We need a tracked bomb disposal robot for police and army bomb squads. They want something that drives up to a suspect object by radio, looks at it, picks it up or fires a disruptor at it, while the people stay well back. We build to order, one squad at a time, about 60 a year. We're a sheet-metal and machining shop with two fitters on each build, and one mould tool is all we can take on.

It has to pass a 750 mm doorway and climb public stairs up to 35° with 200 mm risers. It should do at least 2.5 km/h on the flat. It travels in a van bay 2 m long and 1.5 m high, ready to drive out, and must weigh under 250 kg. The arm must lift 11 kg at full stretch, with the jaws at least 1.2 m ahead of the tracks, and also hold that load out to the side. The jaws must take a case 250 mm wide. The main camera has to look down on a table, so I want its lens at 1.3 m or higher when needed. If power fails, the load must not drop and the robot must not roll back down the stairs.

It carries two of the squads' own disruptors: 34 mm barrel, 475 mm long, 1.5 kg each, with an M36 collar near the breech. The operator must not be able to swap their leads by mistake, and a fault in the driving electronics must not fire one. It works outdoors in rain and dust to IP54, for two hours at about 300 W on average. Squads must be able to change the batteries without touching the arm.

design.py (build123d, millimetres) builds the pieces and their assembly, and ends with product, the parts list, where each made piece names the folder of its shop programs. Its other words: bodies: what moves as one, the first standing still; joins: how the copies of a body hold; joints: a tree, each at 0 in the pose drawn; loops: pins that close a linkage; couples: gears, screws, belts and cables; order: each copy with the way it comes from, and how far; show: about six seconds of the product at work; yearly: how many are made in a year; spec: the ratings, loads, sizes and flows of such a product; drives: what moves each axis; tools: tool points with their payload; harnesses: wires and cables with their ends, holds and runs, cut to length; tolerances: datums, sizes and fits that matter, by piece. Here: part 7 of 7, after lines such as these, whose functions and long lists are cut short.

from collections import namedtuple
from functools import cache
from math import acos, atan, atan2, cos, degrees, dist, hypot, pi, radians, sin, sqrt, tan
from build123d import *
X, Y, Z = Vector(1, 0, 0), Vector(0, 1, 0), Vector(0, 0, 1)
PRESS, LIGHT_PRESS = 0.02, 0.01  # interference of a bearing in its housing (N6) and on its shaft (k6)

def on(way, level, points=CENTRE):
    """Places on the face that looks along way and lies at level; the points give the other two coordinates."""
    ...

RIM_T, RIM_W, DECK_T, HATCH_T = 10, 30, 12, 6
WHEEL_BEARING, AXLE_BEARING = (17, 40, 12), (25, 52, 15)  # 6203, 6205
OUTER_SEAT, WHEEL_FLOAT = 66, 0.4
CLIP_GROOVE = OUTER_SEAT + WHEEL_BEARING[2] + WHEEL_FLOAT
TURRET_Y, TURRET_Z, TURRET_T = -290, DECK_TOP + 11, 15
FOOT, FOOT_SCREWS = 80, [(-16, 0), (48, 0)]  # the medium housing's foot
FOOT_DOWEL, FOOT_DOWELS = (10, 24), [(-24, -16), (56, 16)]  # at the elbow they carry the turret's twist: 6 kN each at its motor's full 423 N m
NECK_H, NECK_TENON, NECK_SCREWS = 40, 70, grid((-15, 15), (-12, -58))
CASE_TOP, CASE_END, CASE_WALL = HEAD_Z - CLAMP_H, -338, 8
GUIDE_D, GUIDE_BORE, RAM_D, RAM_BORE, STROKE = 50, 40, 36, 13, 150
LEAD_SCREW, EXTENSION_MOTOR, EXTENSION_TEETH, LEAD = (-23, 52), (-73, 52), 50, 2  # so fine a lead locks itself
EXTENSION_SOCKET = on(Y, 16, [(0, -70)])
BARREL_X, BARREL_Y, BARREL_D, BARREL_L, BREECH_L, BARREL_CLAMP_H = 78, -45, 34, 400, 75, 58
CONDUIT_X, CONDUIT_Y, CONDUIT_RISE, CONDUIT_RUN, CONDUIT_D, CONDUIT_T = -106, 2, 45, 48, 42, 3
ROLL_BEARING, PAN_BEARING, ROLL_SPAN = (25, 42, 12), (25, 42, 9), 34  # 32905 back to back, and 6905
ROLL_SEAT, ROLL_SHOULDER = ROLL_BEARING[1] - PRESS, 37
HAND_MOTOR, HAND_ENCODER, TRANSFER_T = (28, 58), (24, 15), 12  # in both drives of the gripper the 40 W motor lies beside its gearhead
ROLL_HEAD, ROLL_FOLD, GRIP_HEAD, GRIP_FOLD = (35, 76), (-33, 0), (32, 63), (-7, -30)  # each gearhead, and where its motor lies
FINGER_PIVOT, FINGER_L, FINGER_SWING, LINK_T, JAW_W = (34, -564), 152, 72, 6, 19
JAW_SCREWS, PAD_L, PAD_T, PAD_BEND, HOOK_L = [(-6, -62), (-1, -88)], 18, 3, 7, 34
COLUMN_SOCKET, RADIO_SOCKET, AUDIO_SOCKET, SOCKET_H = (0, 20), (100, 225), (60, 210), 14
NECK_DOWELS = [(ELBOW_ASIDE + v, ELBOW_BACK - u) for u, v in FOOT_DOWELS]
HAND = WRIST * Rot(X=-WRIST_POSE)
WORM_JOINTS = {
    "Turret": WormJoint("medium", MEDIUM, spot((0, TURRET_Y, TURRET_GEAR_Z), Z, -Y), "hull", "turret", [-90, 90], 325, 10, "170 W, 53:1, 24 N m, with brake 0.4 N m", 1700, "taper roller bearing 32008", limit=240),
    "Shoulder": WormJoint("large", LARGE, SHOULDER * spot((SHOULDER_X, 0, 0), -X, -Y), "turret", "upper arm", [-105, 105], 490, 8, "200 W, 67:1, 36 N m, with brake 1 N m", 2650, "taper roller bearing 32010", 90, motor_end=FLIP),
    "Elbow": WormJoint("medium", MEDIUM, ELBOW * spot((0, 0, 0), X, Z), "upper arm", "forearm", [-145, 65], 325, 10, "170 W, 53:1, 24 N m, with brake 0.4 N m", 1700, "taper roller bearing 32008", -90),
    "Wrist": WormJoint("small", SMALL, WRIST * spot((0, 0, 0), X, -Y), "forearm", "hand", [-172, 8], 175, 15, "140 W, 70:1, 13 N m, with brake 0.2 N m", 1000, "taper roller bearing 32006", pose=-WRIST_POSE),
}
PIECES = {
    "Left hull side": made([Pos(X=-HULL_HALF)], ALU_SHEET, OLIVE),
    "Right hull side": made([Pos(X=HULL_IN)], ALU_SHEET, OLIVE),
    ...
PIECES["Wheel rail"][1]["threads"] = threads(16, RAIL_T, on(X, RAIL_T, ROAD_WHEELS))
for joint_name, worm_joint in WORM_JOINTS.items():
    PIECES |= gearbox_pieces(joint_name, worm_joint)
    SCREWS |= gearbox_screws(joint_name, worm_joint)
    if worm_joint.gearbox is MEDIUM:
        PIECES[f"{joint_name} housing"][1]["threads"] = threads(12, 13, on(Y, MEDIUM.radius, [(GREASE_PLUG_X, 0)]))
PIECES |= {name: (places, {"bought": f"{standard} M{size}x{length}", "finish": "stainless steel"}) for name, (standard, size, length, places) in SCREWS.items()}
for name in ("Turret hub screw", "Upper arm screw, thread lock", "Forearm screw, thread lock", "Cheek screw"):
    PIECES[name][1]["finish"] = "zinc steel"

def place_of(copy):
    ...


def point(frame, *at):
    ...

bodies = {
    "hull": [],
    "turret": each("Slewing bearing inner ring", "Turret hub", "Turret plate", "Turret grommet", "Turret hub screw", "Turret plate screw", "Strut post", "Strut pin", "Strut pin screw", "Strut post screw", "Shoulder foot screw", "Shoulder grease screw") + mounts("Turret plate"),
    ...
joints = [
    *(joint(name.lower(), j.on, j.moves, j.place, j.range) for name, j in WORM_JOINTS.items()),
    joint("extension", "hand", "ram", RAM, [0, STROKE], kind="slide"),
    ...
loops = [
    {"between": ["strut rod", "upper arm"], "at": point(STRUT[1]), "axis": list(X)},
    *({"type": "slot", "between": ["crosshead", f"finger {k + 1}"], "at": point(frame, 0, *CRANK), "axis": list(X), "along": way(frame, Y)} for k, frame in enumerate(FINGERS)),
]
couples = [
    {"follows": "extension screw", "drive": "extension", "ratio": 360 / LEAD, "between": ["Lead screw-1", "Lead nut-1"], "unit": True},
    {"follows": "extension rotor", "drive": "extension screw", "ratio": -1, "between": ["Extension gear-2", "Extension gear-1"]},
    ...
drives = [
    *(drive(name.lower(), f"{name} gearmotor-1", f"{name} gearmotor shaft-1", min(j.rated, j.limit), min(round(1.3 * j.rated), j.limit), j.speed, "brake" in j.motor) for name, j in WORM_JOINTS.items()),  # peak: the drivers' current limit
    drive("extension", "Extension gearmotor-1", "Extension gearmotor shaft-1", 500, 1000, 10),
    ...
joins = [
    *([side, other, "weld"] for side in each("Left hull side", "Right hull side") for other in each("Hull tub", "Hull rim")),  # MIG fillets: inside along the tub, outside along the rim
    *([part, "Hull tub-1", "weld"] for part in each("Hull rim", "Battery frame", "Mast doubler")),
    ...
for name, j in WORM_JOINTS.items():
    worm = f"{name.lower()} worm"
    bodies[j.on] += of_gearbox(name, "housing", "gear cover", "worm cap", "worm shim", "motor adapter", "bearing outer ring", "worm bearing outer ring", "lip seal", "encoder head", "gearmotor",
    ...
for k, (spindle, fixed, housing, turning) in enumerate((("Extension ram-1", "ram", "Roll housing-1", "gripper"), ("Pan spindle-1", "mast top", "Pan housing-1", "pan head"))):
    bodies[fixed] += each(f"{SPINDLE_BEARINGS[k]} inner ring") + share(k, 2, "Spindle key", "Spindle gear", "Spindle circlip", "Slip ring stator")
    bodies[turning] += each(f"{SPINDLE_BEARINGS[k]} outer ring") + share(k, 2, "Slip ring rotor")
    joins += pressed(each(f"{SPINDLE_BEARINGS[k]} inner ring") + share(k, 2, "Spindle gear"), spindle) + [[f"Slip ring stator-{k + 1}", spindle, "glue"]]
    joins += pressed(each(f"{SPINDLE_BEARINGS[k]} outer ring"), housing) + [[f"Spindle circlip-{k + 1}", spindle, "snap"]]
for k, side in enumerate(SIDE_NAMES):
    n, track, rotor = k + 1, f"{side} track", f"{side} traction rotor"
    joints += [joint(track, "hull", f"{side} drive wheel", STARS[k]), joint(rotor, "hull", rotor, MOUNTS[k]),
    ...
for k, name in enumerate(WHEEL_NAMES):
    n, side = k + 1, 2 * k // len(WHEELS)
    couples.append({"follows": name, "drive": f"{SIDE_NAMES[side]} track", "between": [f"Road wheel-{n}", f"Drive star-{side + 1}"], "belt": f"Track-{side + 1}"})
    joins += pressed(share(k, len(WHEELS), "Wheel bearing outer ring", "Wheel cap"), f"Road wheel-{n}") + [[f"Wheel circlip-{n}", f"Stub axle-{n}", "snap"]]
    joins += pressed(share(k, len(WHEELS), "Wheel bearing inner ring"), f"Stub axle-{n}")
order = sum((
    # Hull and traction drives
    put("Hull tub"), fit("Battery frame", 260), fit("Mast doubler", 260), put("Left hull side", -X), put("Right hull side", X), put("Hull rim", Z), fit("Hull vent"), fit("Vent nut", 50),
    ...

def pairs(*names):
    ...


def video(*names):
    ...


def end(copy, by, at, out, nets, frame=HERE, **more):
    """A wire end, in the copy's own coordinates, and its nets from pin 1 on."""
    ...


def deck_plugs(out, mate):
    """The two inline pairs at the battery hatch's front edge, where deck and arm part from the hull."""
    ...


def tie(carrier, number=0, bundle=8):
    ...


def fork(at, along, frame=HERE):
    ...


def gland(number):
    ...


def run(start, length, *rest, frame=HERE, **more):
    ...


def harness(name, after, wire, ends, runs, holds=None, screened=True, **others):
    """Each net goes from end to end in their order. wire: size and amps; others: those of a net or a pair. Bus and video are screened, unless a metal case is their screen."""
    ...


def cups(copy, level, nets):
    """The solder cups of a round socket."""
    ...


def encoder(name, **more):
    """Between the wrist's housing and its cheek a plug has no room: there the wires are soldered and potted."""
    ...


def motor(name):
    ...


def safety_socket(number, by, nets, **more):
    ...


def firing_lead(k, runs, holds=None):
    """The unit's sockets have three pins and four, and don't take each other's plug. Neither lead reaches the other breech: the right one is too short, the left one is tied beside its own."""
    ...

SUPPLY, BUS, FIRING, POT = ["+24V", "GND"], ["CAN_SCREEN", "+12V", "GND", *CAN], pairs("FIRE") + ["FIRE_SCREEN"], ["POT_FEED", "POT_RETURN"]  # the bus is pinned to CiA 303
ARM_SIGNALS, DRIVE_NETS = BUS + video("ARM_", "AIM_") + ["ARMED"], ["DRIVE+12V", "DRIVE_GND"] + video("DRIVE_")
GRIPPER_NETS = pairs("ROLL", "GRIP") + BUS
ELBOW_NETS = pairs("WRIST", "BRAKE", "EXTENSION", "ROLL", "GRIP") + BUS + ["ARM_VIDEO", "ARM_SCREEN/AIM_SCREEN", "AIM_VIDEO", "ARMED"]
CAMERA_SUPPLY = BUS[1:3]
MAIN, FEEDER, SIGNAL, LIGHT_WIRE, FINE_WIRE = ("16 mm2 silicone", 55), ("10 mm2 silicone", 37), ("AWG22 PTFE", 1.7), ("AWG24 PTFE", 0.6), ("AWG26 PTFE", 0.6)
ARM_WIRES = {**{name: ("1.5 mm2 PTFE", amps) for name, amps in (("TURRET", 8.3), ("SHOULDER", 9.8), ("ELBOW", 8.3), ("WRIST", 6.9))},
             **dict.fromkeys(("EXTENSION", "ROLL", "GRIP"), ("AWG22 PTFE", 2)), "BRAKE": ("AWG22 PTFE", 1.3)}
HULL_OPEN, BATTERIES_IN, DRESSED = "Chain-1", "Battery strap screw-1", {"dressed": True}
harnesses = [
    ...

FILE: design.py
    harness("Lower arm loom", "Neck screw, thread lock-1", LIGHT_WIRE,
            {**deck_plugs(Z, "Tray loom"), "camera": cups("Deck socket-1", -DECK_T, DRIVE_NETS), **{name.lower(): motor(name) for name in ("Turret", "Shoulder", "Elbow")},
             "turret angle": encoder("Turret"), "shoulder angle": encoder("Shoulder"), "elbow angle": encoder("Elbow", exit=list(-Z), row=list(Y)), "socket": cups("Arm socket-1", -8, ELBOW_NETS)},
            [run("power", 85, "y1", cover="sleeve"), run("signal", 85, "y1", cover="sleeve"), run("y1", 96, (96, -85, 345), "deck", cover="tape", **DRESSED),
             run("y1", 116, (80, -78, 338), (55, -92, 308), "turret", cover="sleeve", **DRESSED), run("deck", 302, (108, -175, 325), (115, -250, 230), (75, -285, 185), (42, -290, 195), "turret angle", cover="sleeve", **DRESSED),
             run("y1", 181, (110, -80, 345), (145, -140, 352), "d2", cover="sleeve", **DRESSED), run("d2", 200, "d1", cover="sleeve", **DRESSED),
             run("d1", 279, (135, -455, 350), (0, -470, 322), (-50, -472, 325), "camera", cover="sleeve", **DRESSED),
             run("deck", 475, (92, -172, 325), (70, -190, 250), (25, -230, 200), (0, -282, 215), (0, TURRET_Y, 260), "bush", cover="braid"),
             run("bush", 264, (-3, -292, 440), (8, -318, 472), (48, -348, 478), (92, -360, 450), (98, -342, 415), "plate", cover="shrink", **DRESSED),
             run("plate", 233, (112, -272, 418), (150, -285, 428), (178, -345, 432), (172, -394, 432), "shoulder", cover="braid", **DRESSED),
             run("plate", 254, (106, -268, 440), (130, -268, 505), (165, -255, 548), (168, -208, 554), "shoulder angle", cover="braid", **DRESSED),
             run("plate", 585, (135, -262, 425), (176, -228, 472), (140, -202, 508), (90, -200, 510), (-25, -200, 511), (-50, -198, 545), (-47, -192, 600), (-72, -188, 625), (-90, -184, 655), "a1", cover="braid"),
             run("a1", 135, (-100, -172, 725), (-140, -145, 745), (-140, -122, 747), "elbow", cover="sleeve", **DRESSED), run("a1", 77, "a2", cover="braid", **DRESSED),
             run("a2", 197, (-88, -176, 850), (-104, -222, 872), "elbow angle", cover="sleeve", **DRESSED),
             run("a2", 330, (-86, -150, 880), (-85, -100, 970), (-60, -78, 1012), "gland", cover="shrink", **DRESSED), run("gland", 88, (-34, -180, 1015), (-30, -200, 1011), "socket", **DRESSED)],
            {"y1": fork((90, -60, 305), Z), "deck": tie("Front deck", 0, 11), "d1": tie("Front deck", 1, 4), "d2": tie("Front deck", 2, 4),
             "bush": {"by": "Turret grommet-1", **fork((0, 0, -3.5), Z, place_of("Turret grommet-1"))},
             "plate": tie("Turret plate", 0, 12), "a1": tie("Upper arm", 0, 10), "a2": tie("Upper arm", 1, 10), "gland": gland(2)}, **ARM_WIRES),
    harness("Upper arm loom", "Pull strap-1", FINE_WIRE,
            {"plug": end("Arm socket-1", "M23 19", (0, 0, 50), Z, ELBOW_NETS, drawn="Arm plug-1", fitted_in_place=True), "wrist": motor("Wrist"),
             "dome": end("Arm camera-1", "M8 4", (0, 30, -5), Y, CAMERA_SUPPLY + video("ARM_"), fitted_in_place=True), "wrist angle": encoder("Wrist"),
             "extension": end("Extension gearmotor-1", "M12 8", (0, 0, SOCKET_H), Z, pairs("EXTENSION") + BUS, EXTENSION_SOCKET[0], fitted_in_place=True),
             "safety": safety_socket(2, "M8 5", [BUS[0], "ARMED", *BUS[2:]], fitted_in_place=True), "ring": end("Slip ring stator-1", "lead", (0, 0, -28), -Z, GRIPPER_NETS),
             "aim": end("Aiming camera-1", "M5 4", (-10, BARREL_Y, 3), Z, CAMERA_SUPPLY + video("AIM_"), fitted_in_place=True)},
            [run("plug", 795, (-80, -204, 1108), (-140, -198, 1070), (-155, -190, 1005), (-120, -184, 950), (-80, -184, 940), (10, -184, 940), (42, -225, 935), (36, -315, 945), (38, -342, 991), (38, -375, 1014), "top", cover="braid"),
             run("top", 240, (30, -498, 999), (15, -488, 996), (16, -390, 997), (28, -352, 1006), (31, -342, 975), "wrist", cover="sleeve", **DRESSED),
             run("top", 152, (10, -498, 1003), (-15, -462, 995), (-55, -450, 986), "dome", cover="sleeve", **DRESSED), run("top", 233, (14, -503, 1003), (-2, -512, 982), (0, -540, 900), (0, -590, 877), "wrist angle", cover="sleeve", **DRESSED),
             run("top", 102, (34, -500, 1022), (38, -526, 1032), "bracket", cover="braid", **DRESSED), run("bracket", 400, (160, -545, 1000), (192, -552, 915), (160, -548, 820), "h1", cover="conduit 8"),
             run("h1", 95, "h2", cover="braid"), run("h2", 160, (-75, 108, -128), (-76, 156, -160), (-73, 156, -200), "extension", frame=HAND, cover="sleeve", **DRESSED),
             run("h2", 481, (-100, 90, -150), (-102, 35, -155), (-72, 14, -168), (-95, 2, -180), (-154, 2, -180), (-194, 2, -197), (-210, 2, -236), (-194, 2, -276), (-154, 2, -293), "y2", frame=HAND, **DRESSED, **{"in": "Conduit-1"}),
             run("y2", 153, (-62, -4, -275), (-75, -16, -252), (-105, -28, -255), (-116, -45, -280), "aim", frame=HAND, cover="sleeve", **DRESSED),
             run("y3", 195, (20, 88, -196), (76, 84, -196), (78, 35, -190), "safety", frame=HAND, cover="sleeve", **DRESSED),
             run("h1", 70, (14, 98, -122), "y3", frame=HAND, cover="sleeve", **DRESSED), run("y3", 196, (30, 86, -240), (88, 86, -285), (92, 58, -292), "grommet", frame=HAND, cover="sleeve", **DRESSED),
             run("grommet", 58, (46, 57, -286), (50, 58, -268), "case", frame=HAND, **DRESSED),
             run("case", 155, (56, 60, -190), (30, 68, -162), "lug", frame=HAND), run("lug", 323, (10, 36, -168), (10, 34, -151), (0, 27, -149), (0, 0, -149), (0, 0, -300), "ring", frame=HAND, **DRESSED)],
            {"top": tie("Forearm", 0, 10), "bracket": tie("Dome bracket", 0, 12), "h1": tie("Extension head", 0, 12), "h2": tie("Extension head", 1),
             "y2": fork((-85, CONDUIT_Y, CASE_END + CONDUIT_RISE), X, HAND), "y3": fork((10, 92, -165), Z, HAND), "case": tie("Screw case", 0, 5),
             "grommet": {"by": "Hand grommet-1", **fork((0, 0, -2), Z, place_of("Hand grommet-1"))}, "lug": {"tie": "Ram lug-1", **fork((9.5, 50, -170), Y, HAND)}},
            **ARM_WIRES | {"WRIST": ("AWG18 PTFE", 6.9)} | dict.fromkeys(("EXTENSION", "ROLL", "GRIP"), ("AWG24 PTFE", 2))),
    firing_lead(0, [run("unit", 145, (64, -28, -160), (25, -34, -156), (-5, -31, -144), "tie", frame=HAND), run("tie", 115, (-68, -36, -160), "breech", frame=HAND)], {"tie": tie("Upper clamp", 0, 3.2)}),
    firing_lead(1, [run("unit", 100, (80, -8, -155), (80, -38, -175), "breech", frame=HAND)]),
    harness("Gripper loom", "Roll plate screw-1", FINE_WIRE,
            {"ring": end("Slip ring rotor-1", "lead", (0, 0, 2), Z, GRIPPER_NETS), "roll": end("Roll gearmotor-1", "solder", (ROLL_FOLD[0], -HAND_ENCODER[0] / 2, -10), -Y, pairs("ROLL") + BUS, pitch=2),
             "grip": end("Gripper gearmotor-1", "solder", (GRIP_FOLD[0] + HAND_MOTOR[0] / 2, GRIP_FOLD[1], -14), X, pairs("GRIP") + BUS, pitch=2)},
            [run("ring", 28, (-6, -3, -445), "y", frame=HAND, **DRESSED), run("y", 39, (-31, -4, -444), (-22, 5, -445), "roll", frame=HAND, **DRESSED), run("y", 87, (-31, -14, -462), (-31, -28, -495), "grip", frame=HAND, **DRESSED)],
            {"y": fork((-18, -10, -444), X, HAND)}, screened=False, **dict.fromkeys(("ROLL", "GRIP"), ("AWG24 PTFE", 2))),
]


def seats(diameter, size, *levels, faces=()):
    """A band about the size as drawn, for round faces about the piece's Z; faces: points on the shoulders that set an end play."""
    return {"general": "ISO 2768-mK", "features": [{"at": [0, 0, z], "d": diameter, "size": size, "ra": 0.8} for z in levels] + [{"at": list(at), "place": 0.05} for at in faces]}


def dowel_holes(places):
    return {"general": "ISO 2768-mK", "features": [{"at": point(place, 0, 0, -5), "size": "H7", "position": 0.02} for place in places]}


tolerances = {
    "together": [["Upper arm", "Shoulder output shaft"], ["Forearm", "Elbow output shaft"], ["Drive cheek", "Wrist output shaft"]],
    "Road wheel": seats(WHEEL_BEARING[1] - PRESS, "JS6", 6, OUTER_SEAT + 6, faces=[(18.5, 0, WHEEL_BEARING[2]), (18.5, 0, OUTER_SEAT)]),
    "Stub axle": seats(WHEEL_BEARING[0], "js6", 6, faces=[(10, 0, 0), (8.3, 0, CLIP_GROOVE), (8.3, 0, CLIP_GROOVE + 1.1)]),
    "Screw case": {"general": "ISO 2768-mK", "features": [{"at": [0, LEAD_SCREW[1], z], "place": 0.1} for z in (CASE_TOP, CASE_END + CASE_WALL)]},
    "Elbow neck": dowel_holes(on(Z, NECK_H, NECK_DOWELS)),
    "Elbow housing": dowel_holes(on(-X, -FOOT, FOOT_DOWELS)),
    "Axle housing": seats(AXLE_BEARING[1] - PRESS, "JS6", 0, 21),
    "Drive axle": seats(AXLE_BEARING[0] + LIGHT_PRESS, "js6", 0),
    "Roll housing": seats(ROLL_SEAT, "JS6", -5, 6 - ROLL_SPAN),
    "Pan housing": seats(ROLL_SEAT, "JS6", 5, ROLL_SPAN - 5),
    **dict.fromkeys(("Extension ram", "Pan spindle"), seats(ROLL_BEARING[0] + LIGHT_PRESS, "js6", 5)),
    **{f"{name} {kind}": band for name, j in WORM_JOINTS.items() for kind, band in (
        ("gear cover", seats(j.gearbox.bearing[1] - PRESS, "JS6", j.gearbox.seat - 5)), ("output shaft", seats(j.gearbox.bearing[0] + LIGHT_PRESS, "js6", 0)))},
}

product = {
    "name": "Tracked bomb disposal robot",
    "yearly": 60,
    "pieces": {name: piece if "bought" in piece else {"folder": name.lower().replace(" ", "_"), **piece} for name, (_, piece) in PIECES.items()},
    "bodies": bodies,
    "joins": joins,
    "joints": joints,
    "loops": loops,
    "couples": couples,
    "drives": drives,
    "tools": [{"on": "Jaw-1", "at": point(HAND, 0, 0, FINGER_PIVOT[1] - FINGER_L + PAD_L / 2), "payload_kg": 11}],
    "order": order,
    "harnesses": harnesses,
    "tolerances": tolerances,
    "show": [
        {"move": {"left track": -240, "right track": 240, "mast lift": 400, "wrist": -75, "elbow": -15, "wrist roll": 180}, "seconds": 1.5},
        {"move": {"turret": 25, "shoulder": -45, "elbow": -40, "wrist": -42, "grip": 24, "extension": STROKE, "camera pan": 20, "camera tilt": 25}, "seconds": 2},
        {"move": {"grip": 6}, "seconds": 0.7},
        {"move": {"turret": -35, "shoulder": -15, "elbow": -40, "wrist": -60, "camera pan": -25, "camera tilt": 0}, "seconds": 2},
    ],
    "spec": {"grams": 220000, "volts": 24, "watts": 300, "run_hours": 2, "ip": 54, "use": "outdoor"},
}
